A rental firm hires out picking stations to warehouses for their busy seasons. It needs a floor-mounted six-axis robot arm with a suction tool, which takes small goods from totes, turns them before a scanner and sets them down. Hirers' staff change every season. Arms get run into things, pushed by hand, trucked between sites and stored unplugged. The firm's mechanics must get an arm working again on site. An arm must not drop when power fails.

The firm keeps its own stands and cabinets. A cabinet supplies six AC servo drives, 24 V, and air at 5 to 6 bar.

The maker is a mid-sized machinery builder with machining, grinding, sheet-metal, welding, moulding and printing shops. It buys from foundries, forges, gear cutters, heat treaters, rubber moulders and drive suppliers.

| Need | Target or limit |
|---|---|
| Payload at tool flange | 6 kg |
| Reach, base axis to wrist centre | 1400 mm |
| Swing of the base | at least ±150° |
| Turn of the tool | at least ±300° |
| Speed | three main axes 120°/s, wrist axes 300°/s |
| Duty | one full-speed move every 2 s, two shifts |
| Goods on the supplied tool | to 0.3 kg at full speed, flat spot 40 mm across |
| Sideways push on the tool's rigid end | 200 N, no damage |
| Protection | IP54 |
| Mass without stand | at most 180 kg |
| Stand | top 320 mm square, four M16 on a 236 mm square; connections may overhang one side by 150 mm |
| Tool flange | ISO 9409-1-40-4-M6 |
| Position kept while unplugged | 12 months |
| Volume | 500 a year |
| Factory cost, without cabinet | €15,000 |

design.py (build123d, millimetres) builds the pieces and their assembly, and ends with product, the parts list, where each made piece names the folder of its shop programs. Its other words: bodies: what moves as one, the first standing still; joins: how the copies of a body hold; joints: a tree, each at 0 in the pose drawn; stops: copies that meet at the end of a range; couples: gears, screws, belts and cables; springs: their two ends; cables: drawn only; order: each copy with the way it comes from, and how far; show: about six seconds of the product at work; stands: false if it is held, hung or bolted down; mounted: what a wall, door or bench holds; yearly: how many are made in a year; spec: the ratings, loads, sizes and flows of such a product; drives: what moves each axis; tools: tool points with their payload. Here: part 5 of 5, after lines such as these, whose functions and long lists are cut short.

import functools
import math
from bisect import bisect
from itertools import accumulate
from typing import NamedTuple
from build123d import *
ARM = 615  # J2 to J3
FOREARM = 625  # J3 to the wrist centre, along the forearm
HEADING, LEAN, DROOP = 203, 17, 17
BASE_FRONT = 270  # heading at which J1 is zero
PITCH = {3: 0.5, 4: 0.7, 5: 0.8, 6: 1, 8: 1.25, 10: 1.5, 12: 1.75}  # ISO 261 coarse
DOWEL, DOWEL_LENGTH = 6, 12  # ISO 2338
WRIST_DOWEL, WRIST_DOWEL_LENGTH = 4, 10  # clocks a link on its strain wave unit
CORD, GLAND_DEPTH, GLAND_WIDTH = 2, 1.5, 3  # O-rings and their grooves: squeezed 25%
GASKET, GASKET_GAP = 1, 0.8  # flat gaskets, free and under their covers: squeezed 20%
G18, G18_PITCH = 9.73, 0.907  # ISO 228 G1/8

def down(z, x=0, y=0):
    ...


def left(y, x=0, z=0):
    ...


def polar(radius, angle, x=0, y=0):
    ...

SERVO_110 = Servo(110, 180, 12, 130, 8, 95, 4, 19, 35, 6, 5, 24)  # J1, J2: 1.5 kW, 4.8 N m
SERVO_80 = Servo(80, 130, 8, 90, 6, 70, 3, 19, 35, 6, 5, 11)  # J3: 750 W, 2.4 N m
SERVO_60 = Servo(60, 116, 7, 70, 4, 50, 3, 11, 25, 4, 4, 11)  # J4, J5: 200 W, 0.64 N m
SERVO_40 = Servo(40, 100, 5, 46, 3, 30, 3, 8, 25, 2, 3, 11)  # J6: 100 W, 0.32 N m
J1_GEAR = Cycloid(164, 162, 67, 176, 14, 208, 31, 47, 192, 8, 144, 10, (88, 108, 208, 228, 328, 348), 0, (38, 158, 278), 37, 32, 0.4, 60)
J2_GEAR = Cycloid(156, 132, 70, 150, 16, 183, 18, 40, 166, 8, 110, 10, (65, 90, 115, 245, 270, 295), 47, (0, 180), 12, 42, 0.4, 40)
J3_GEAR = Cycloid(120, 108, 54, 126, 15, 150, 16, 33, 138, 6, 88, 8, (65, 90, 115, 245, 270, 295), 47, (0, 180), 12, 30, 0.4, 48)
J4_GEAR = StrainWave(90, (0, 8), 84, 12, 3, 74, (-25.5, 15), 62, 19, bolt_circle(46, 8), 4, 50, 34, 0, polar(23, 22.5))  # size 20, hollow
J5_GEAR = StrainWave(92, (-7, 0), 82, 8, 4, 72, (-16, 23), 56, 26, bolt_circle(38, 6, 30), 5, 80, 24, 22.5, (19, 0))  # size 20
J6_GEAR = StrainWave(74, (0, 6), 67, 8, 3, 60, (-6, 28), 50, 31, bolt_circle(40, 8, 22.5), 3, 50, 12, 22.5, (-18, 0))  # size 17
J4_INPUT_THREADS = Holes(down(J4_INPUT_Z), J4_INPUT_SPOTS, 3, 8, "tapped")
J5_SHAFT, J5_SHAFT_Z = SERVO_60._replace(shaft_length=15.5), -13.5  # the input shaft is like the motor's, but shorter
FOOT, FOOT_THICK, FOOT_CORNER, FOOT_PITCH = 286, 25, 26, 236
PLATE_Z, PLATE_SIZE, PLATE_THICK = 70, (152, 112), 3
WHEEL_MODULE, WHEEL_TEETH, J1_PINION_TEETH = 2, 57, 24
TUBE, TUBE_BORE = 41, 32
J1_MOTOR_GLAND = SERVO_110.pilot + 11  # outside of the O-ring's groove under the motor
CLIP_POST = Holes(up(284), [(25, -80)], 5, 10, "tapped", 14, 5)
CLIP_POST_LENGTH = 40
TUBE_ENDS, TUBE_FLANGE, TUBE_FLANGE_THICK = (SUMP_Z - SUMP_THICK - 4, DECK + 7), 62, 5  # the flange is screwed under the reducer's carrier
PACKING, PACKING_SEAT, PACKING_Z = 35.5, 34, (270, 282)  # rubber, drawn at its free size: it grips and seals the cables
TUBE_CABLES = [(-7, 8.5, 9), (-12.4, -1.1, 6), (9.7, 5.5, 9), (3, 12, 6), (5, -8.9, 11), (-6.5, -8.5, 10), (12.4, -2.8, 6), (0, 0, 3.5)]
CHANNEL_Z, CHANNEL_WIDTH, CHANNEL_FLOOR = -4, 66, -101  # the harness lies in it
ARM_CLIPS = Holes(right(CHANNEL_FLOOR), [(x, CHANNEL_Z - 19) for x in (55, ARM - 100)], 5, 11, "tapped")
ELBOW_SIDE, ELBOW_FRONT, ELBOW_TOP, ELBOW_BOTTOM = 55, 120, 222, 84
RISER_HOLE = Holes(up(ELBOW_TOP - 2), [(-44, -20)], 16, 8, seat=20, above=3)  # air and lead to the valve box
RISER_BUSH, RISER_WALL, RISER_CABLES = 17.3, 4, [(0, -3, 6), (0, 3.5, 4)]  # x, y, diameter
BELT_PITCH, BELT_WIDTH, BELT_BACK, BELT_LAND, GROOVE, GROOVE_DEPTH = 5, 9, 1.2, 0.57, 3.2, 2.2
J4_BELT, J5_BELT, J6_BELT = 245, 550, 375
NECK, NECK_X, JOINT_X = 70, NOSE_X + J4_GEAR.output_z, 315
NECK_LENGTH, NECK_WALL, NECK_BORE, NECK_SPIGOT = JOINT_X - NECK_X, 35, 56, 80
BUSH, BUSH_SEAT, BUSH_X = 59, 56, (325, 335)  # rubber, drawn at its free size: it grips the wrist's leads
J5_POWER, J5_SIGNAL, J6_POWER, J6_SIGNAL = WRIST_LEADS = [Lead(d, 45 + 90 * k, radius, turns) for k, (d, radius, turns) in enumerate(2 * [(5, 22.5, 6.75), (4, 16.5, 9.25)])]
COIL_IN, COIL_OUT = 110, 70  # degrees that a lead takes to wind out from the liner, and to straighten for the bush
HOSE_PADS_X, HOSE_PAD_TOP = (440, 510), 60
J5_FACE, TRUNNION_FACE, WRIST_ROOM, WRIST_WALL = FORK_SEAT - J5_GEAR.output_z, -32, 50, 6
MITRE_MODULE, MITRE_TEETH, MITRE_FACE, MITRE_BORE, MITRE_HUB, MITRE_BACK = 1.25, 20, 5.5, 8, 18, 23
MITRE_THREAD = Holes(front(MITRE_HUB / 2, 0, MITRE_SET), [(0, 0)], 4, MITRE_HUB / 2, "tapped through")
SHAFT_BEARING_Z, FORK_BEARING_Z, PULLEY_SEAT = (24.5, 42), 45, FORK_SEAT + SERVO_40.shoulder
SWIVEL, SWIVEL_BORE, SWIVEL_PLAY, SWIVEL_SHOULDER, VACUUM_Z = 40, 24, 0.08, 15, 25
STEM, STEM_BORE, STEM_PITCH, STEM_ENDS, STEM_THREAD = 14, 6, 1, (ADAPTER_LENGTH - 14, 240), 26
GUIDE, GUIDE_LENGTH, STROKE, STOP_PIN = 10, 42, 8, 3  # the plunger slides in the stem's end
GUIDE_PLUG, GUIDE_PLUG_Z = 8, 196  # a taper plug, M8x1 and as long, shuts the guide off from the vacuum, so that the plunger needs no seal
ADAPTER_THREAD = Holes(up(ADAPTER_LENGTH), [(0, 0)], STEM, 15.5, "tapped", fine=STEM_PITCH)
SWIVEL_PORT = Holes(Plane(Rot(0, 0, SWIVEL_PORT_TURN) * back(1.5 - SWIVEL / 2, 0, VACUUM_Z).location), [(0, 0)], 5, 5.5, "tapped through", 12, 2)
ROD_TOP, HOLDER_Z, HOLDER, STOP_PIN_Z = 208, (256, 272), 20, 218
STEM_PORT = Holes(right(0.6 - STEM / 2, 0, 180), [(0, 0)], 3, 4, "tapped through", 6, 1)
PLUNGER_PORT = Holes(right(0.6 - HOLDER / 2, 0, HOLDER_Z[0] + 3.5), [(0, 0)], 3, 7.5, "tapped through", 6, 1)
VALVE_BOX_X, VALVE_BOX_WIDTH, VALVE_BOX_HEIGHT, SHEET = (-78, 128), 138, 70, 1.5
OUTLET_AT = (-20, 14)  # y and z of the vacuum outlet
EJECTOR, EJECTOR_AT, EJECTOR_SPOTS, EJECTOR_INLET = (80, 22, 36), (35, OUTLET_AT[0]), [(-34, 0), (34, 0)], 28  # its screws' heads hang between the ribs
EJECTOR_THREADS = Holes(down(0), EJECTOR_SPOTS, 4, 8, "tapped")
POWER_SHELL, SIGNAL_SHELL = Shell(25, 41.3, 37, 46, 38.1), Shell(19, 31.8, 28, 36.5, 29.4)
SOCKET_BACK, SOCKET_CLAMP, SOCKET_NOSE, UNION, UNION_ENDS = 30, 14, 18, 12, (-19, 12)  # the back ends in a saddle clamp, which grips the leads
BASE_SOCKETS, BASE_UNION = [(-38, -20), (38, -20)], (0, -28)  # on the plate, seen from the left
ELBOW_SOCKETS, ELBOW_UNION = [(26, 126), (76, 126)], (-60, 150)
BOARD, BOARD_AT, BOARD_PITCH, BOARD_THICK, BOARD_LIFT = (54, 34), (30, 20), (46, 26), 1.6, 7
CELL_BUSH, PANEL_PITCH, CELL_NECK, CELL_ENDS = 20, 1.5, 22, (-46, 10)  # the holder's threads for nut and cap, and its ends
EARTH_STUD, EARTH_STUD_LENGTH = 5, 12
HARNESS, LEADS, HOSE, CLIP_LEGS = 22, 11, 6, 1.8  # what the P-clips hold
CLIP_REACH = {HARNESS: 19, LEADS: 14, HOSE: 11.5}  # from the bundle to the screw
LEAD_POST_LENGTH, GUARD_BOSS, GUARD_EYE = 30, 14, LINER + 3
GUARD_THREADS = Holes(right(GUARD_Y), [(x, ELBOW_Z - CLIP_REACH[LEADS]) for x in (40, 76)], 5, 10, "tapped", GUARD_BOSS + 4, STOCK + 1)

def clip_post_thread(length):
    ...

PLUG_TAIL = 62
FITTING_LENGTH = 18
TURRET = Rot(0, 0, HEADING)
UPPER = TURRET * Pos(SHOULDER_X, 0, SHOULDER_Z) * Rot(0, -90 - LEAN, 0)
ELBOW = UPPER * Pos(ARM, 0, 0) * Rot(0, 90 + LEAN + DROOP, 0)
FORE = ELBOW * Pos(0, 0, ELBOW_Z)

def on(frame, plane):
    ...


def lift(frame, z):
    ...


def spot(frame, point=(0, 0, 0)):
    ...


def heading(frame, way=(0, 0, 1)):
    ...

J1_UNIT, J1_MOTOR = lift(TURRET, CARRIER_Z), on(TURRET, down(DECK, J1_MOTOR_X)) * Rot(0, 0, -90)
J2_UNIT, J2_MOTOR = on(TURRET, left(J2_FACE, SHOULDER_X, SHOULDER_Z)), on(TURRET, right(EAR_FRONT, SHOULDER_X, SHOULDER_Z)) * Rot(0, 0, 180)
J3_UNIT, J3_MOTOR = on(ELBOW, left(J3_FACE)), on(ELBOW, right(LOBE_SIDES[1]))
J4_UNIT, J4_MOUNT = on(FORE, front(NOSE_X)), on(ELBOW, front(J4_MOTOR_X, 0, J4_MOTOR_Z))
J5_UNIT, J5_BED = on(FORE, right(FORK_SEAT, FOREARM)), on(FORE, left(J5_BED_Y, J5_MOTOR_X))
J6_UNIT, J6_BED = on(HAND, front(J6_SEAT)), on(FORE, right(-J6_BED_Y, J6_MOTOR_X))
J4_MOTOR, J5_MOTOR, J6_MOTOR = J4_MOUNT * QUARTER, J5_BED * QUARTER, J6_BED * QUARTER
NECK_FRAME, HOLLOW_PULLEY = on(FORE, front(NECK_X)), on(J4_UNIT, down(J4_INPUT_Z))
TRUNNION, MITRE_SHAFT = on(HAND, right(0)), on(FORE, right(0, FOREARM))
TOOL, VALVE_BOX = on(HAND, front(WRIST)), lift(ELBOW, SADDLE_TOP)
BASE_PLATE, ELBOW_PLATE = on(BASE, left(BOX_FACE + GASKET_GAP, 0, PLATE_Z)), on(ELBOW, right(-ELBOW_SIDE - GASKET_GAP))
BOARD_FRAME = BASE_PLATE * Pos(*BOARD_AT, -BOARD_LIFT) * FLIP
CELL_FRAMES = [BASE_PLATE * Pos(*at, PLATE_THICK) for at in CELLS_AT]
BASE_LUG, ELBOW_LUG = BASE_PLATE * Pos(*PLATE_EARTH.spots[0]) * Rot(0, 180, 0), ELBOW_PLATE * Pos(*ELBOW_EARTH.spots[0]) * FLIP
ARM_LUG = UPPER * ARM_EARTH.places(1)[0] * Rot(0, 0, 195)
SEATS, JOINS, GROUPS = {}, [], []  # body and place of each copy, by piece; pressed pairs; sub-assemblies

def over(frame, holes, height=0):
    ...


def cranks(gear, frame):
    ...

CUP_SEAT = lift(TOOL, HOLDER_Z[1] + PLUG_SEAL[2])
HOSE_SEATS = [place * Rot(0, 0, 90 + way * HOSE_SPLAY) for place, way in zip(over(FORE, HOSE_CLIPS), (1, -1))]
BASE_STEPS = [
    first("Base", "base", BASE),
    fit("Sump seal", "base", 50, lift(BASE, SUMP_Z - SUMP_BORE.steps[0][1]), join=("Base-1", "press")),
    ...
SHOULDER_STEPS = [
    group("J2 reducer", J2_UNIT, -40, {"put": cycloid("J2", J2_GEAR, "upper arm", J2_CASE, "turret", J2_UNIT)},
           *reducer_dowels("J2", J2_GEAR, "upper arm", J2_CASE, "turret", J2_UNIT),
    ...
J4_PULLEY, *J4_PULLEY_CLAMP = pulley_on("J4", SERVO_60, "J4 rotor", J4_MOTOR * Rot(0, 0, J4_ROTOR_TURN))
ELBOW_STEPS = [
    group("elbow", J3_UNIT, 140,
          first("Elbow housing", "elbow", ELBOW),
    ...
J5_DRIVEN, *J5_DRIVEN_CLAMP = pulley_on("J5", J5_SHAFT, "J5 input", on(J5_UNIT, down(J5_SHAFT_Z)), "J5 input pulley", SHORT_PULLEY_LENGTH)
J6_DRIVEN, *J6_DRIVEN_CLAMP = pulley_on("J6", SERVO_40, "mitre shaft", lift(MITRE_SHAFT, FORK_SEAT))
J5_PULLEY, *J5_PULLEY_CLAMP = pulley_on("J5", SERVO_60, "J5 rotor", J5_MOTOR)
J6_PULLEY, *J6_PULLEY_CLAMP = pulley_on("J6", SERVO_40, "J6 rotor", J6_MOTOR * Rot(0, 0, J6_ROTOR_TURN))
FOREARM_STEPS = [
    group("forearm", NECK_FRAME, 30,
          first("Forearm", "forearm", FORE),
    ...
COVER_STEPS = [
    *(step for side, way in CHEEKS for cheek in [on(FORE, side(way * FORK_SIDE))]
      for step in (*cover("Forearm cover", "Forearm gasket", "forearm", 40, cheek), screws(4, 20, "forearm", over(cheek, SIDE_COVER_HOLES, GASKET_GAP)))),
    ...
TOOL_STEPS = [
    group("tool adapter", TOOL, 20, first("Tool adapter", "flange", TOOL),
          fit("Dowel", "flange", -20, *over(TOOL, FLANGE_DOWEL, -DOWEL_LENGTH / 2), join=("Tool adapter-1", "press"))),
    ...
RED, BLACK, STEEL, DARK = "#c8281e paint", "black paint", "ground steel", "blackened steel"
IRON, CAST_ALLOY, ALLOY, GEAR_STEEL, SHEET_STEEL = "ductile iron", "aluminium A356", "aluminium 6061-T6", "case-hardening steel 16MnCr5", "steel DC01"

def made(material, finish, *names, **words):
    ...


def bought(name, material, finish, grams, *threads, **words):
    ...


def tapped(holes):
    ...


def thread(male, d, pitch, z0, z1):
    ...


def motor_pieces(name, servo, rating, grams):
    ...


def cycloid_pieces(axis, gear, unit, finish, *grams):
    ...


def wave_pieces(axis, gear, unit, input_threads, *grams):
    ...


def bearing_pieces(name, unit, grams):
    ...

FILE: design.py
O_RINGS = {"Tube O-ring": TUBE - 2 * GLAND_DEPTH, "Motor O-ring": J1_MOTOR_GLAND - 2 * CORD, "Swivel O-ring": SWIVEL_BORE,
           **{f"{axis} {part} O-ring": d - 2 * GLAND_DEPTH for axis, gear in (("J1", J1_GEAR), ("J2", J2_GEAR), ("J3", J3_GEAR)) for part, d in (("carrier", gear.carrier), ("case", gear.body))}}
CONNECTORS = [("Power", POWER_SHELL, "insert 25-43: 20 pins size 16 of 13 A and 23 size 20 of 7.5 A, 600 V", 95, 125), ("Signal", SIGNAL_SHELL, "insert 19-35: 66 pins, 400 V, 5 A", 60, 80)]
BELLOWS_CUP = "bellows suction cup 30 mm, 1.5 folds, silicone, G1/8 male, 24 N"
J1_REDUCER = "hollow cycloidal reducer, 490 N m, 60 pins, with main bearings, seals and centre bearing"
PIECES = {
    **made(IRON, RED, "Base", "Turret"),
    **made(CAST_ALLOY, RED, "Upper arm", "Elbow housing", "Motor cover", "Forearm neck", "Forearm", "Forearm cover", "Wrist housing"),
    **made(GEAR_STEEL, STEEL, "Centre gear", "J1 wheel", "J1 pinion", "Input pinion"),
    **made("steel C45", DARK, "Trunnion", "Mitre shaft", "Tool flange", "Cable tube"),
    **made("alloy steel 42CrMo4", RED, "Stop post", "J2 stop post", "J3 stop post"),
    **made(ALLOY, "aluminium", "J4 pulley", "J5 pulley", "J5 input pulley", "J6 pulley", "Hollow pulley", "Motor mount", "Bearing cap"),
    **made(ALLOY, RED, "J4 cap"),
    **made(ALLOY, "aluminium", "Tool adapter", threads=tapped(ADAPTER_THREAD)),
    **made("aluminium 7075-T6", "aluminium", "Stem", threads=thread(True, STEM, STEM_PITCH, STEM_ENDS[0], STEM_ENDS[0] + STEM_THREAD)),
    **made("stainless steel 303", "stainless steel", "Plunger"),
    **made("stainless steel 304", "stainless steel", "Plunger spring"),
    **made("acetal (POM)", "white plastic", "Liner"),
    **made(SHEET_STEEL, RED, "Base floor", "Connector plate", "Elbow cover"),
    **made("aluminium 5052-H32", RED, "Valve tray", "Valve hood", "Arm cover"),
    **made("mild steel S235", RED, "Clamp plate"),
    **made(SHEET_STEEL, "zinc steel", "Belt guard"),
    **made("mild steel S235", "zinc steel", "J5 motor plate", "J6 motor plate", "End washer"),
    **made("aluminium 5052-H32", "aluminium", "J4 pulley disc", "J5 pulley disc", "J6 pulley disc"),
    **made("rubber NBR", "black rubber", "Base gasket", "Elbow gasket", "Motor gasket", "Forearm gasket"),
    **made("FR4", "green plastic", "Battery board"),
    **made("brass C360", "brass", "Swivel collar"),
    **made("mild steel S235", "zinc steel", "Swivel stay"),
    **motor_pieces("Large motor", SERVO_110, "1.5 kW, 4.8 N m, 3000 rpm, 5000 at most", 8200),
    **motor_pieces("J3 motor", SERVO_80, "750 W, 2.4 N m, 3000 rpm, 5000 at most", 3500),
    **motor_pieces("Small motor", SERVO_60, "200 W, 0.64 N m, 3000 rpm, 6000 at most", 1400),
    **motor_pieces("J6 motor", SERVO_40, "100 W, 0.32 N m, 3000 rpm, 6000 at most", 700),
    **cycloid_pieces("J1", J1_GEAR, J1_REDUCER, DARK, 3400, 8000, 280),
    **cycloid_pieces("J2", J2_GEAR, "cycloidal reducer, 600 N m, 1500 at most, 40 pins, with main bearings and seals", RED, 3300, 6400, 380),
    **cycloid_pieces("J3", J3_GEAR, "cycloidal reducer, 167 N m, 48 pins, with main bearings and seals", RED, 1600, 2800, 190),
    **wave_pieces("J4", J4_GEAR, "hollow strain wave unit, size 20, 50:1, 78 N m for a moment, with crossed roller bearing and seals", [tapped(J4_INPUT_THREADS)], 630, 370, 180),
    **wave_pieces("J5", J5_GEAR, "strain wave unit, size 20, 80:1, 78 N m for a moment, with input shaft, crossed roller bearing and seals", [tapped(J5_SHAFT.end_thread(down(J5_SHAFT_Z)))], 720, 380, 150),
    **wave_pieces("J6", J6_GEAR, "strain wave unit, size 17, 50:1, with input shaft, crossed roller bearing and seals", [], 340, 250, 110),
    **bearing_pieces("J1 reducer bearing", J1_REDUCER, 52),
    **bearing_pieces("Gear bearing", "thin section bearing 6810-2RS, 50 x 65 x 7, radial, sealed, greased for life, 6.1 kN", 52),
    **bearing_pieces("Neck bearing", "thin section bearing 6813-2RS, 65 x 85 x 10, radial, sealed, 11.9 kN", 130),
    **bearing_pieces("Fork bearing", "thin section bearing 40 x 52 x 7, radial, sealed", 34),
    **bearing_pieces("Shaft bearing", "deep groove ball bearing 6900-2RS, 10 x 22 x 6", 10),
    **{f"{axis} belt": bought(f"timing belt HTD 5M, {BELT_WIDTH} wide, endless, {length} long", "rubber", "black rubber", round(0.03 * length), flexible=True)
       for axis, length in (("J4", J4_BELT), ("J5", J5_BELT), ("J6", J6_BELT))},
    "Mitre gear": bought("mitre gear, module 1.25, 20 teeth, bore 8, hardened", "steel", DARK, 27, tapped(MITRE_THREAD._replace(depth=(MITRE_HUB - MITRE_BORE) / 2))),
    "Lip seal": bought("rotary shaft seal 30 x 47 x 7, type A, nbr", "rubber", "black rubber", 16),
    "Wrist seal": bought("rotary shaft seal 12 x 22 x 7, type A, nbr", "rubber", "black rubber", 3.5),
    "Sump seal": bought("rotary shaft seal 42 x 55 x 7, type A, nbr", "rubber", "black rubber", 15),
    **{name: {"bought": f"ORING {inside:g}x{CORD}"} for name, inside in O_RINGS.items()},
    "Plug seal": bought("flat sealing ring DIN 7603 10 x 14 x 1, copper, for M10", "copper, annealed", "copper", 0.64),
    "Pinion seal": bought("flat sealing ring DIN 7603 5 x 9 x 1, copper, for M5", "copper, annealed", "copper", 0.38),
    "Tube packing": bought("slit multi-hole sealing insert for eight lines, 35.5 x 12, nitrile, 50 Shore A", "rubber", "black rubber", 7),
    "Lead bush": bought("slit multi-hole sealing insert for four lines, 59 x 10, nitrile, 50 Shore A", "rubber", "black rubber", 30),
    "Guide plug": bought("taper screw plug DIN906 M8x1, steel, hexagon socket 4", "steel", "zinc steel", 2.4, thread(True, GUIDE_PLUG, 1, 0, -GUIDE_PLUG)),
    "Large washer M8": bought("large or penny washer ISO7093 M8, 24 x 2, zinc steel", "steel", "zinc steel", 6.2),
    "Bore circlip": bought("bore circlip DIN 472 22 x 1, groove 23 x 1.1", "spring steel", DARK, 1.2, flexible=True),
    "Buffer": bought("polyurethane buffer sleeve 40 x 19.5 x 30, 95 Shore A", "polyurethane rubber", "#c8281e plastic", 35),
    "Grease nipple": bought("cone-head grease nipple, M10x1, short, brass", "brass", "brass", 7, thread(True, 10, 1, 0, -5.5)),
    "Screw plug": bought("screw plug DIN908 M10x1, steel, hexagon socket 5", "steel", "zinc steel", 8, thread(True, 10, 1, 0, -8)),
    **{name: bought(f"hexagon standoff M5 x {length}, male-female, 8 across flats, steel", "steel", "zinc steel", grams, thread(True, 5, PITCH[5], 0, -8), tapped(clip_post_thread(length)))
       for name, length, grams in (("Clip post", CLIP_POST_LENGTH, 16), ("Lead post", LEAD_POST_LENGTH, 12))},
    "Lead clip": bought("cushioned cable clamp for 11 mm, M5", "steel", "black rubber", 6.5),
    "Harness clip": bought("cushioned cable clamp for 22 mm, M5", "steel", "black rubber", 10.5),
    "Hose clip": bought("cushioned cable clamp for 6 mm, M5", "steel", "black rubber", 5),
    **{f"{kind} socket": bought(f"threaded flange socket MIL-DTL-38999 III, shell {shell.size}, {insert}, with flange gasket and cable clamp", "aluminium", "nickel", grams,
                                thread(True, shell.thread, 2.54, 7, SOCKET_NOSE)) for kind, shell, insert, grams, _ in CONNECTORS},
    **{f"{kind} plug": bought(f"threaded plug MIL-DTL-38999 III, shell {shell.size}, {insert}, with straight cable clamp", "aluminium", "nickel", grams,
                              thread(False, shell.thread, 2.54, 8, SOCKET_NOSE)) for kind, shell, insert, _, grams in CONNECTORS},
    **{name: bought(f"threaded protective cap MIL-DTL-38999 III, shell {shell.size}, with seal", "aluminium", "nickel", grams, thread(False, shell.thread, 2.54, 8, SOCKET_NOSE))
       for name, shell, grams in (("Large socket cap", POWER_SHELL, 22), ("Socket cap", SIGNAL_SHELL, 14))},
    "Barb fitting": bought("barb fitting, M3, for 4 mm tube", "brass", "nickel", 0.5, thread(True, 3, PITCH[3], 0, -3)),
    "Air union": bought("push-in bulkhead union M12x1, 6 mm tube, 10 bar", "brass", "nickel", 22, thread(True, UNION, 1, 0, UNION_ENDS[0] + 3)),
    "Union nut": {"bought": "ISO4035 M12x1"},
    "Stem nut": {"bought": "ISO4035 M14x1"},
    "Hose fitting": bought("straight one-touch fitting, M5, for 6 mm tube", "brass", "nickel", 9, thread(True, 5, PITCH[5], 0, -4)),
    "Ejector": bought("compact vacuum ejector, IP54 or better, 1 mm nozzle, with 24 V 1 W valve, filter, silencer and vacuum switch", "aluminium", "dark grey plastic", 190, tapped(EJECTOR_THREADS)),
    "Grommet": bought("rubber grommet for a 16 mm hole, 16 x 12, 1.5 mm panel", "rubber", "black rubber", 1.38),
    "Lead grommet": bought("long cable sleeve with two lips, hole 12, bore 9, wall 16", "rubber", "black rubber", 1.5),
    "Riser grommet": bought("sealing bush with two lips, hole 16, wall 4, for a 6 and a 4 mm line", "rubber", "black rubber", 2),
    "Cup fitting": bought(BELLOWS_CUP, "brass", "nickel", 12.5, thread(True, G18, G18_PITCH, 0, 7.5)),
    "Suction cup": bought(BELLOWS_CUP, "silicone rubber", "translucent white", 3.55, flexible=True),
    "Cell holder": bought("sealed panel-mount battery holder for one AA cell, M20x1.5 bush, with sprung contact and solder tags", "PA6-GF30", "black plastic", 12,
                          thread(True, CELL_BUSH, PANEL_PITCH, 0, -10), thread(True, CELL_NECK, 1, 3, CELL_ENDS[1])),
    "Holder nut": bought("hex lock nut M20x1.5, 24 across flats, 3 high", "brass", "nickel", 5.3, thread(False, CELL_BUSH, PANEL_PITCH, 0, 3)),
    "Cell cap": bought("screw cap M22x1 of the battery holder, with contact and seal", "PA6-GF30", "black plastic", 4, thread(False, CELL_NECK, 1, 3.5, CELL_ENDS[1])),
    "Cell": bought("primary lithium cell ER14505, 3.6 V, 2.4 Ah", "steel", "purple plastic", 18),
    "Earth terminal": bought("bare ring lug, M5, 1.5 mm2", "copper", "tin", 1),
    "Earth stud": {"bought": f"STUD M{EARTH_STUD}x{EARTH_STUD_LENGTH}"},
    "Lock nut": {"bought": "ISO7040 M5"},
    "Standoff": {"bought": f"STANDOFF M3x{PLATE_THICK + BOARD_LIFT}"},
    "Clinch nut": {"bought": "CLINCH M4"},
    "Dowel": {"bought": f"ISO2338 {DOWEL}x{DOWEL_LENGTH}"},
    "Wrist dowel": {"bought": f"ISO2338 {WRIST_DOWEL}x{WRIST_DOWEL_LENGTH}"},
    "Stop pin": bought(f"slotted spring pin ISO 8752 {STOP_PIN} x {STEM}, heavy duty", "spring steel", DARK, 0.46, flexible=True),
    "Key": bought("feather key 2 x 2 x 10, round ends", "steel", STEEL, 0.3),
    "Wheel key": bought("feather key 4 x 4 x 12, round ends", "steel", STEEL, 1.4),
    "Set screw": {"bought": "ISO4026 M4x5"},

    **{name: {"bought": name.replace("Button screw", "ISO7380")} for name in SEATS if name.startswith("Button screw")},
    **{name: {"bought": name.replace("Washer", "ISO7089")} for name in SEATS if name.startswith("Washer")},
    **{name: {"bought": name.replace("Screw", "ISO4762"), "finish": DARK} for name in SEATS if name.startswith("Screw M")},
}

BODIES = {}
for piece, seats in SEATS.items():
    for number, (body, _) in enumerate(seats, 1):
        BODIES.setdefault(body, []).append(f"{piece}-{number}")


def hinge(name, parent, child, frame, *limits):
    return {"name": name, "type": "hinge", "on": parent, "moves": child, "at": spot(frame), "axis": heading(frame), **({"range": list(limits)} if limits else {})}


def spindle(name, parent, frame):
    return hinge(name, parent, name, frame)


def couple(follows, drive, follower, driver, **words):
    return {"follows": follows, "drive": drive, "between": [follower, driver], **words}


# The controller's limits, from each axis's own zero, less the pose. On J1 to J3 a buffer meets its lug 0.7 to 2 degrees further on.
# No lead or hose crosses J6: the vacuum passes it in the tool's rotary union.
# The controller also shuts out the poses that bring the tool against base or turret, and holds goods turned sideways within 20 m/s2, gravity included
J1_POSE, J3_POSE, J5_POSE = HEADING - BASE_FRONT, LEAN + DROOP, 90 - DROOP
CYCLOIDS = [("J1", J1_GEAR, "turret", J1_UNIT, -1), ("J2", J2_GEAR, "turret", J2_UNIT, 1), ("J3", J3_GEAR, "elbow", J3_UNIT, -1)]  # -1: the carrier is the output
JOINTS = [
    hinge("J1", "base", "turret", J1_UNIT, -170 - J1_POSE, 170 - J1_POSE),
    hinge("J2", "turret", "upper arm", J2_UNIT, -85 + LEAN, 155 + LEAN),
    hinge("J3", "upper arm", "elbow", J3_UNIT, -112 - J3_POSE, 80 - J3_POSE),
    hinge("J4", "elbow", "forearm", NECK_FRAME, -210, 210),
    hinge("J5", "forearm", "wrist", on(FORE, left(J5_FACE, FOREARM)), -130 - J5_POSE, 130 - J5_POSE),
    hinge("J6", "wrist", "flange", TOOL, -360, 360),
    {"name": "plunger", "type": "slide", "on": "flange", "moves": "plunger", "at": spot(TOOL, (0, 0, STEM_ENDS[1])), "axis": heading(TOOL, (0, 0, -1)), "range": [0, STROKE]},
    *(spindle(f"{axis} crank {k}", body, place) for axis, gear, body, frame, _ in CYCLOIDS for k, place in enumerate(cranks(gear, frame), 1)),
    spindle("centre gear", "turret", J1_UNIT),
    spindle("J1 rotor", "turret", J1_MOTOR),
    spindle("J2 rotor", "turret", J2_MOTOR),
    spindle("J3 rotor", "elbow", J3_MOTOR),
    spindle("J4 input", "elbow", J4_UNIT),
    spindle("J4 rotor", "elbow", J4_MOTOR),
    spindle("J5 input", "forearm", J5_UNIT),
    spindle("J5 rotor", "forearm", J5_MOTOR),
    spindle("J6 input", "wrist", J6_UNIT),
    spindle("mitre shaft", "wrist", lift(TRUNNION, SHAFT_BEARING_Z[1])),
    spindle("J6 rotor", "forearm", J6_MOTOR),
]
COUPLES = [
    *(couple(f"{axis} crank {k}", axis, f"{axis} crank-{k}", f"{axis} reducer {'case' if way > 0 else 'carrier'}-1", ratio=way * gear.pins, unit=True)
      for axis, gear, _, _, way in CYCLOIDS for k in range(1, len(gear.crank_angles) + 1)),
    couple("centre gear", "J1 crank 1", "Centre gear-1", "J1 crank-1", ratio=-J1_GEAR.crank_teeth / J1_GEAR.sun_teeth),
    couple("J1 rotor", "centre gear", "J1 pinion-1", "J1 wheel-1", ratio=WHEEL_TEETH / J1_PINION_TEETH),
    couple("J2 rotor", "J2 crank 1", "Input pinion-1", "J2 crank-1", ratio=J2_GEAR.crank_teeth / J2_GEAR.sun_teeth),
    couple("J3 rotor", "J3 crank 1", "Input pinion-2", "J3 crank-1", ratio=J3_GEAR.crank_teeth / J3_GEAR.sun_teeth),
    *(couple(f"{axis} input", axis, f"{axis} unit input-1", f"{axis} unit output-1", ratio=way * gear.ratio, unit=True) for axis, gear, way in (("J4", J4_GEAR, -1), ("J5", J5_GEAR, 1), ("J6", J6_GEAR, -1))),
    couple("J4 rotor", "J4 input", "J4 pulley-1", "Hollow pulley-1", belt="J4 belt-1"),
    couple("J5 rotor", "J5 input", "J5 pulley-1", "J5 input pulley-1", belt="J5 belt-1"),
    couple("mitre shaft", "J6 input", "Mitre gear-1", "Mitre gear-2", ratio=-1),
    # The J6 belt runs past J5, so this rotor also turns once for each turn of J5
    couple("J6 rotor", "mitre shaft", "J6 pulley-2", "J6 pulley-1", belt="J6 belt-1"),
]
# At full reach weight and payload ask 380 N m of J2, 71% of its rating, and the arm has 40 kg m2, the rotor 22.
# A move there every 1.5 s, with ramps of 0.3 s to full speed, peaks at 960 N m and is 530 RMS; the reducer's mean load of 545 gives it 13500 h.
# The covered motors give their heat through their flanges to the castings: J3's 50 W warm the elbow by about 20 K.
DRIVES = [{"joint": joint, "by": [f"{name} stator-{k}", f"{name} rotor-{k}"], "rated": rated, "peak": peak, "speed": speed, "brake": True, **({"with": "J5"} if joint == "J6" else {})}
          for joint, name, k, rated, peak, speed in (("J1", "Large motor", 1, 450, 1200, 140), ("J2", "Large motor", 2, 538, 1500, 160), ("J3", "J3 motor", 1, 167, 412, 170),
                                                     ("J4", "Small motor", 1, 22, 56, 450), ("J5", "Small motor", 2, 34, 74, 375), ("J6", "J6 motor", 1, 10, 30, 550))]


def via(body, frame, *points):
    return [(body, (frame * Pos(*point)).position) for point in points]


def cable(d, finish, *legs, sweep=0, bend=3.3):
    """A cable along straight runs. Its bends have a radius of `bend` diameters, or up to `sweep` where it hangs free."""
    route = [point for leg in legs for point in leg]
    runs = [b - a for (_, a), (_, b) in zip(route, route[1:])]
    through = [(*route[0], runs[0])]
    for (body, corner), before, after in zip(route[1:], runs, runs[1:]):
        turning = math.tan(math.radians(before.get_angle(after)) / 2)
        reach = max(bend * d * turning, min(sweep * turning, 0.49 * before.length, 0.49 * after.length))
        through += [(body, corner - before.normalized() * reach, before), (body, corner + after.normalized() * reach, after)] if reach > 1 else [(body, corner, after)]
    through.append((*route[-1], runs[-1]))
    return {"d": d, "finish": finish, "through": [[body, [round(v, 2) for v in point], [round(v, 4) for v in way.normalized()]] for body, point, way in through]}


# The harness lies loose in the base, in two turns, from the J1 tube's mouth to the connector box: radius, angle, z.
# With the tube it gives each line over 1.15 m for J1's twist, 150 degrees a metre of the 180 allowed, and lets the connector plate be drawn out
BASE_LOOP = [(0, 0, TUBE_ENDS[0]), (0, 0, 90), (24, 40, 61), (54, 17, 39), (76, -10, 28), (86, -40, 25), *((89, angle, 25) for angle in range(-75, -251, -35)),
             (89, -285, 42), *((88, angle, 61) for angle in range(-320, -537, -36)), (88, -570, 68)]
ARM_HARNESS_Y = CHANNEL_FLOOR - HARNESS / 2 - 2.3


def from_base(line, at, gathered):
    """From the back of the connector plate round the loop, in which each line keeps its place, and up the J1 tube."""
    (x, y, _), middle = TUBE_CABLES[line], [Vector(*polar(radius, angle), z) for radius, angle, z in BASE_LOOP]
    runs = [(b - a).normalized() for a, b in zip(middle, middle[1:])]
    beside, points = Vector(spot(TURRET, (x, y, 0))), []
    for corner, before, after in zip(middle, runs[:1] + runs, runs + runs[-1:]):
        mitre = before + after
        points.append(corner + beside - before * (beside.dot(mitre) / before.dot(mitre)))
        beside -= mitre * (2 * beside.dot(mitre) / mitre.dot(mitre))
    return on_plate(at, (*at[:2], at[2] - 22), gathered) + [("base", point) for point in points[::-1]] + via("turret", TURRET, (x, y, PACKING_Z[1]))


def out_of_tube(line, z, *points):
    return via("turret", TURRET, (*TUBE_CABLES[line][:2], z), *points)


def coil(x, y0, y1, start, way):
    """Three heat-set turns of the vacuum hose (PA12, 6 x 4) beside the forearm, which pay out 350 mm: one coil for J4 and one for J5"""
    return via("forearm", FORE, *((u, y0 + (y1 - y0) * k / 13, v) for k in range(14) for u, v in [polar(math.sqrt(2) * HOSE_COIL, start + way * 90 * k, x, 5)]))


def through_clip(place, *stations):
    return via("forearm", place, *((-CLIP_REACH[HOSE], y, HOSE_Z - HOSE_PAD_TOP) for y in stations))


def into_motor(body, frame, servo, plug, straight=16):
    x, y, z = servo.outlet
    return via(body, frame * servo.plugs[plug], (x, y - straight, z), servo.outlet)


def up_the_arm(x, z, clips=2):
    """Through the clips on turret and upper arm, at these distances from their middles."""
    turret_x, turret_y, turret_z = spot(CLIP_POST.places(CLIP_POST_LENGTH)[0], (x - CLIP_REACH[HARNESS], 0, HARNESS / 2 + 2.3 + z))
    arm_y, arm_z = ARM_HARNESS_Y + x, CHANNEL_Z + z
    return (via("turret", TURRET, (turret_x, turret_y + 20, turret_z), (turret_x, x - 150, turret_z))
            + via("upper arm", UPPER, (2 * z - 75, x - 150, arm_z + z / 2), (10, arm_y, arm_z), *((at, arm_y, arm_z) for at, _ in ARM_CLIPS.spots[:clips])))


def into_plug(k, y):
    """Out of the arm's channel and over J3 in a slack arch, which bends to five diameters at the limits, as the loop at J2 does."""
    plug = ELBOW_PLATE * Pos(*ELBOW_SOCKETS[k], PLATE_THICK + PLUG_TAIL)
    return via("upper arm", UPPER, (ARM - 65 + y / 2, ARM_HARNESS_Y + y, CHANNEL_Z + 1), (ARM + 10, 1.5 * y - 203, CHANNEL_Z + 32)) + via("elbow", plug, (0, 0, 80 - y), (0, 0, 0))


def from_socket(k, dx, dz, y):
    """From the back of a socket on the elbow cover, inward as far as y."""
    x, z = ELBOW_SOCKETS[k]
    return via("elbow", ELBOW, (x + dx, SOCKET_BACK - ELBOW_SIDE - GASKET_GAP - PLATE_THICK, z + dz), (x + dx, y, z + dz))


def wrist_lead(lead, finish, loop, turn_x, bend_x, *onward):
    """From its loop in the elbow onto the J4 axis, through clip and liner, round its coil and through the bush."""
    radius, quarters, mouth = lead.radius, round(4 * lead.turns), NECK_X + NECK_WALL + 4
    x0, x1, start = mouth + radius + 8, BUSH_X[0] - radius - 4, lead.angle + COIL_IN
    turns = [(x0 + (x1 - x0) * k / quarters, *polar(math.sqrt(2) * radius, start + 90 * k)) for k in range(quarters + 1)]
    return cable(lead.d, finish, loop, via("elbow", FORE, (turn_x, *lead.bundled), (GUARD_THREADS.spots[0][0], *lead.bundled)),
                 via("forearm", FORE, (mouth, *lead.bundled), (mouth + 0.8 * radius, *polar(radius, start - COIL_OUT)), *turns, (BUSH_X[0] - 0.6 * radius, *lead.bushed), (bend_x, *lead.bushed)),
                 *onward, sweep=radius)


def behind(k, dx, dy):
    return BASE_SOCKETS[k][0] + dx, BASE_SOCKETS[k][1] + dy, PLATE_THICK - SOCKET_BACK


def on_plate(*points):
    return via("base", BASE_PLATE, *points)


POWER, SIGNAL, AIR, EARTH = "black rubber", "dark grey rubber", "dark grey plastic", "green plastic"
LUG_WIRE = (19, 0, 2.6), (32, 0, 2.6)
HOSE_Z, HOSE_COIL = HOSE_PAD_TOP + HOSE / 2 + 2.3, 38  # its height in the clips, and its coils' radius
RISER_AIR, RISER_LEAD = [(RISER_HOLE.spots[0][0] + x, RISER_HOLE.spots[0][1] + y) for x, y, _ in RISER_CABLES]
UNION_BACK = PLATE_THICK + UNION_ENDS[0]
# Supplies. The cabinet (3 x 220 V, 3 kVA, with main switch, 16 A breaker and fused 24 V) is left out; its cables end at the two sockets on the base, in two plugs with angled cable clamps, which come with each arm.
#   Motor power: six servo drives on a 310 V link, each with its overload trip, through the power socket. The cores are fine-stranded, with thin ETFE walls.
#     J1 and J2 take 7 A, 21 A peak, by their own cables: two 0.75 mm2 cores and two 13 A pins a phase (12 pins).
#     J3 takes 4 A, 12 A peak, by the power trunk and its lead from the elbow: one 1.25 mm2 core and one 13 A pin a phase (3 pins).
#     J4 and J5 (1.6 A, 4.8 A peak) and J6 (1.1 A, 3.3 A peak) go the same way: one 0.5 mm2 core and one 7.5 A pin a phase (9 pins).
#   Brakes: 24 V, 3 A in all, from the cabinet's brake relays, by two 0.5 mm2 cores and two 7.5 A pins each (12 pins).
#   Encoders: 5 V, 1 A and RS-485 from the drives, through the signal socket; J1 and J2 by their own cables, J3 to J6 by the signal trunk.
#   Encoder back-up: two 3.6 V cells, each with its fuse and diode on the battery board, 0.2 mA; their line is spliced to the encoders' back-up cores behind the signal socket.
#   Ejector valve and vacuum switch: 24 V, 0.1 A from the cabinet's I/O, by the signal trunk and the valve lead. Air: 6 bar; it blows off through the valve box's open corners.
#   Earth: five 13 A pins with 1.25 mm2 cores, for J1, J2, the trunk, the upper arm's own wire and the plate's stud; so 41 of the 43 pins are used. In the elbow's plug
#     the trunk's core is bridged to a pin for each motor and one for the cover's stud. A motor's frame earths its link, and the base has its own earth screw.
#   The stop buttons on cabinet and pendant, and the gate of the fence that keeps hands from the arm, cut the drives' torque over two channels and drop the brakes.
# The harness is laid first and pinned into the sockets after: its crimped contacts are drawn out again to change a lead. Each lead has a loop, so that plate and cover can be held off.
CABLES = [
    cable(9, POWER, from_base(0, behind(0, 6, -6), (-47, -15, -108)), out_of_tube(0, 312), into_motor("turret", J1_MOTOR, SERVO_110, 0, 10)),
    cable(6, SIGNAL, from_base(1, behind(1, 2, -5), (-45, -30, -116)), out_of_tube(1, 350), into_motor("turret", J1_MOTOR, SERVO_110, 1)),
    cable(9, POWER, from_base(2, behind(0, 6, 6), (-44, 2, -108)), out_of_tube(2, 333, (10, 98, 336)), into_motor("turret", J2_MOTOR, SERVO_110, 0, 37)),
    cable(6, "beige plastic", from_base(3, behind(1, -4, 7), (-30, -9, -118)), out_of_tube(3, 324, (0, 110, 324), (168, 110, 330)), into_motor("turret", J2_MOTOR, SERVO_110, 1, 35)),
    cable(11, POWER, from_base(4, behind(0, -7, 2), (-60, 0, -100)), out_of_tube(4, 339), up_the_arm(5, 1), into_plug(0, 5)),
    cable(10, SIGNAL, from_base(5, behind(1, -6, -1), (-54, -28, -102)), out_of_tube(5, 339), up_the_arm(-5.7, 1), into_plug(1, -5.7)),
    cable(HOSE, AIR, from_base(6, (*BASE_UNION, UNION_BACK), (-40, 14, -110)), out_of_tube(6, 318, (18, -32, 324)), up_the_arm(0, -7.7),
          via("upper arm", UPPER, (ARM - 60, ARM_HARNESS_Y, CHANNEL_Z - 8), (ARM + 10, -160, CHANNEL_Z + 20)),
          via("elbow", ELBOW_PLATE, (-60, 90, 125), (*ELBOW_UNION, 85), (*ELBOW_UNION, PLATE_THICK + UNION_ENDS[1]))),
    cable(3.5, EARTH, from_base(7, behind(0, 1, 0), (-52, -7, -106)), out_of_tube(7, 348), up_the_arm(-0.5, 8.5, 1), via("upper arm", UPPER, (70, ARM_HARNESS_Y, 5)), via("upper arm", ARM_LUG, *LUG_WIRE[::-1])),
    cable(6, POWER, from_socket(0, -8, -10, -7), via("elbow", ELBOW, (-56, -10, 113), (-55, 36, 104), (8, 18, 102), (8, 15, 48)), into_motor("elbow", J3_MOTOR, SERVO_80, 0)),
    cable(5, SIGNAL, from_socket(1, -7, -7, -2), via("elbow", ELBOW, (25, -2, 105), (-49, -9, 109), (-50, 37, 110), (-8, 15, 110), (-8, 15, 48)), into_motor("elbow", J3_MOTOR, SERVO_80, 1, 70)),
    cable(5, POWER, from_socket(0, 0, 12, -12), via("elbow", ELBOW, (-48, -12, 140), (-48, -45, 148), (66, -45, 149), (66, -36, 190.5)), into_motor("elbow", J4_MOTOR, SERVO_60, 0, 5)),
    cable(4, SIGNAL, from_socket(1, -4, 8, -15), via("elbow", ELBOW, (40, -12, 146), (-40, 28, 146), (-40, 0, 147), (4, -38, 147)), into_motor("elbow", J4_MOTOR, SERVO_60, 1, 18)),
    wrist_lead(J5_POWER, POWER, from_socket(0, 0, -6, 36) + via("elbow", ELBOW, (-70, 36, 120)), -70, 359,
               via("forearm", FORE, (357, 39, 30)), into_motor("forearm", J5_MOTOR, SERVO_60, 0, 37)),
    wrist_lead(J5_SIGNAL, SIGNAL, from_socket(1, 0, -6, 2) + via("elbow", ELBOW, (47, -15, 95), (-36, -57, 126)), -26, 349,
               into_motor("forearm", J5_MOTOR, SERVO_60, 1, 16)),
    wrist_lead(J6_POWER, POWER, from_socket(0, 0, -12, 42) + via("elbow", ELBOW, (-76, 42, 114)), -76, 353,
               via("forearm", FORE, (363, 11, -42), (445, -28, -43)), into_motor("forearm", J6_MOTOR, SERVO_40, 0, 19)),
    wrist_lead(J6_SIGNAL, SIGNAL, from_socket(1, 0, -12, -8) + via("elbow", ELBOW, (55, 4, 96), (-25, 5, 97)), -25, 345,
               via("forearm", FORE, (360, -11, -36), (445, 12, -36)), into_motor("forearm", J6_MOTOR, SERVO_40, 1, 21)),
    cable(4, SIGNAL, from_socket(1, 5, 8, -7), via("elbow", ELBOW, (45, -6, 142), (RISER_LEAD[0], -4, 142), (*RISER_LEAD, 195)), via("elbow", VALVE_BOX, (*RISER_LEAD, 45), (0, EJECTOR_AT[1], 45))),
    cable(HOSE, AIR, via("elbow", ELBOW_PLATE, (*ELBOW_UNION, UNION_BACK)), via("elbow", ELBOW, (ELBOW_UNION[0], 38, ELBOW_UNION[1]), (ELBOW_UNION[0], 38, 193), (-56, -17, 186), (*RISER_AIR, 205)),
          via("elbow", VALVE_BOX, (*RISER_AIR, EJECTOR_INLET), (EJECTOR_AT[0] - EJECTOR[0] / 2 - 8, EJECTOR_AT[1], EJECTOR_INLET))),
    cable(HOSE, AIR, via("elbow", VALVE_BOX, (EJECTOR_AT[0] + EJECTOR[0] / 2 + 8, *OUTLET_AT), (VALVE_BOX_X[1] + UNION_ENDS[0], *OUTLET_AT))),
    cable(HOSE, AIR, via("elbow", VALVE_BOX, (VALVE_BOX_X[1] + UNION_ENDS[1], *OUTLET_AT), (165, *OUTLET_AT), (255, -101, -2)),
          coil(372, -126, -96, 225, 1), via("forearm", FORE, (410, -93, HOSE_Z)), through_clip(HOSE_SEATS[0], 35, 0), through_clip(HOSE_SEATS[1], 0, -35), via("forearm", FORE, (544, -93, HOSE_Z)),
          coil(582, -96, -126, 225, 1)[:-1], via("wrist", *over(TOOL, SWIVEL_PORT), (0, 0, 135), (0, 0, FITTING_LENGTH)), sweep=300, bend=5.5),
    cable(4, "translucent white", via("flange", TOOL * STEM_PORT.places()[0], (0, 0, 3), (0, 0, 75)), via("plunger", TOOL * PLUNGER_PORT.places()[0], (0, 0, 72), (0, 0, 3)), sweep=40),
    *(cable(1.5, finish, via("base", holder, (0, -3 * way, CELL_ENDS[0]), (0, -3 * way, CELL_ENDS[0] - 12 + 4 * k)),
            via("base", BOARD_FRAME, (-16, y + 1.25 * way, 42 - 4 * k), (-16, y + 1.25 * way, BOARD_THICK)))
      for k, (holder, y) in enumerate(zip(CELL_FRAMES, (8, -8))) for way, finish in ((-1, "red plastic"), (1, "black plastic"))),
    cable(3, SIGNAL, via("base", BOARD_FRAME, (18, 0, BOARD_THICK), (18, 0, 34)), on_plate((*behind(1, 7, 5)[:2], -41), behind(1, 7, 5))),
    cable(3, EARTH, via("base", BASE_LUG, LUG_WIRE[0], (29, 0, 2.6)), on_plate((-22, 2, -28), (-20, -7, -40), (*behind(0, 12, 0)[:2], -34), behind(0, 12, 0))),
    cable(3, EARTH, via("elbow", ELBOW_LUG, *LUG_WIRE), via("elbow", ELBOW, (-10, -18, 124)), from_socket(0, -13, 0, -18)[::-1]),
]


def tool_plumb(j2, j3, **others):
    return {"J2": j2, "J3": j3, "J5": -j2 - j3, **others}


product = {
    "name": "Six-axis picking arm",
    "yearly": 500,
    "pieces": PIECES,
    "bodies": BODIES,
    "joins": JOINS,
    "joints": JOINTS,
    "stops": [{"joint": "plunger", "at": at, "between": ["Plunger-1", "Stop pin-1"]} for at in (0, STROKE)],
    "couples": COUPLES,
    "springs": [{"copy": "Plunger spring-1", "from": ["flange", spot(TOOL, (0, 0, STEM_ENDS[1]))], "to": ["plunger", spot(TOOL, (0, 0, HOLDER_Z[0]))]}],
    "drives": DRIVES,
    "tools": [{"on": "Tool flange-1", "at": spot(TOOL), "payload_kg": 6}],
    "cables": CABLES,
    "order": [*GROUPS, *BASE_STEPS, *SHOULDER_STEPS, *ELBOW_STEPS, *FOREARM_STEPS, *COVER_STEPS, *TOOL_STEPS],
    "show": [
        {"move": tool_plumb(48, -12), "seconds": 1},
        {"move": {"plunger": 6}, "seconds": 0.2},
        {"move": tool_plumb(10, -22, plunger=0), "seconds": 0.8},
        {"move": {"J1": 120, "J4": 70, "J5": -25, "J6": 180}, "seconds": 1.2},
        {"move": tool_plumb(55, -20, J1=175, J4=0, J6=360), "seconds": 1.2},
        {"move": tool_plumb(15, -20), "seconds": 0.6},
        {"move": tool_plumb(0, 0, J1=0, J6=0), "seconds": 1.5},
    ],
    "stands": False,
    "mounted": ["Base-1"],  # by four M16 and two dowels, on the cell's stand
    "spec": {
        "grams": 160000,
        "ip": 54,  # of the arm itself: the valve box is open at its corners, and the ejector in it has its own IP54
        "loads": [{"on": "Plunger-1", "newtons": 200, "way": heading(TOOL, (0, 1, 0)), "at": spot(CUP_SEAT)}],  # a hand's push on the tool
        "mates": [["Tool flange-1", "PCD 40"], ["Base-1", f"holes {FOOT_PITCH}"]],
        "flows": [  # the vacuum: from the cup through the plunger, and after the small hose through stem, adapter and swivel collar
            {"of": "air", "bar": 0.8, "bore": 1.2, "in": spot(CUP_SEAT, (0, 0, 1)), "out": spot(over(TOOL, PLUNGER_PORT, 2)[0])},
            {"of": "air", "bar": 0.8, "bore": 1.2, "in": spot(over(TOOL, STEM_PORT, 6)[0]), "out": spot(over(TOOL, SWIVEL_PORT, 2)[0])},
        ],
    },
}
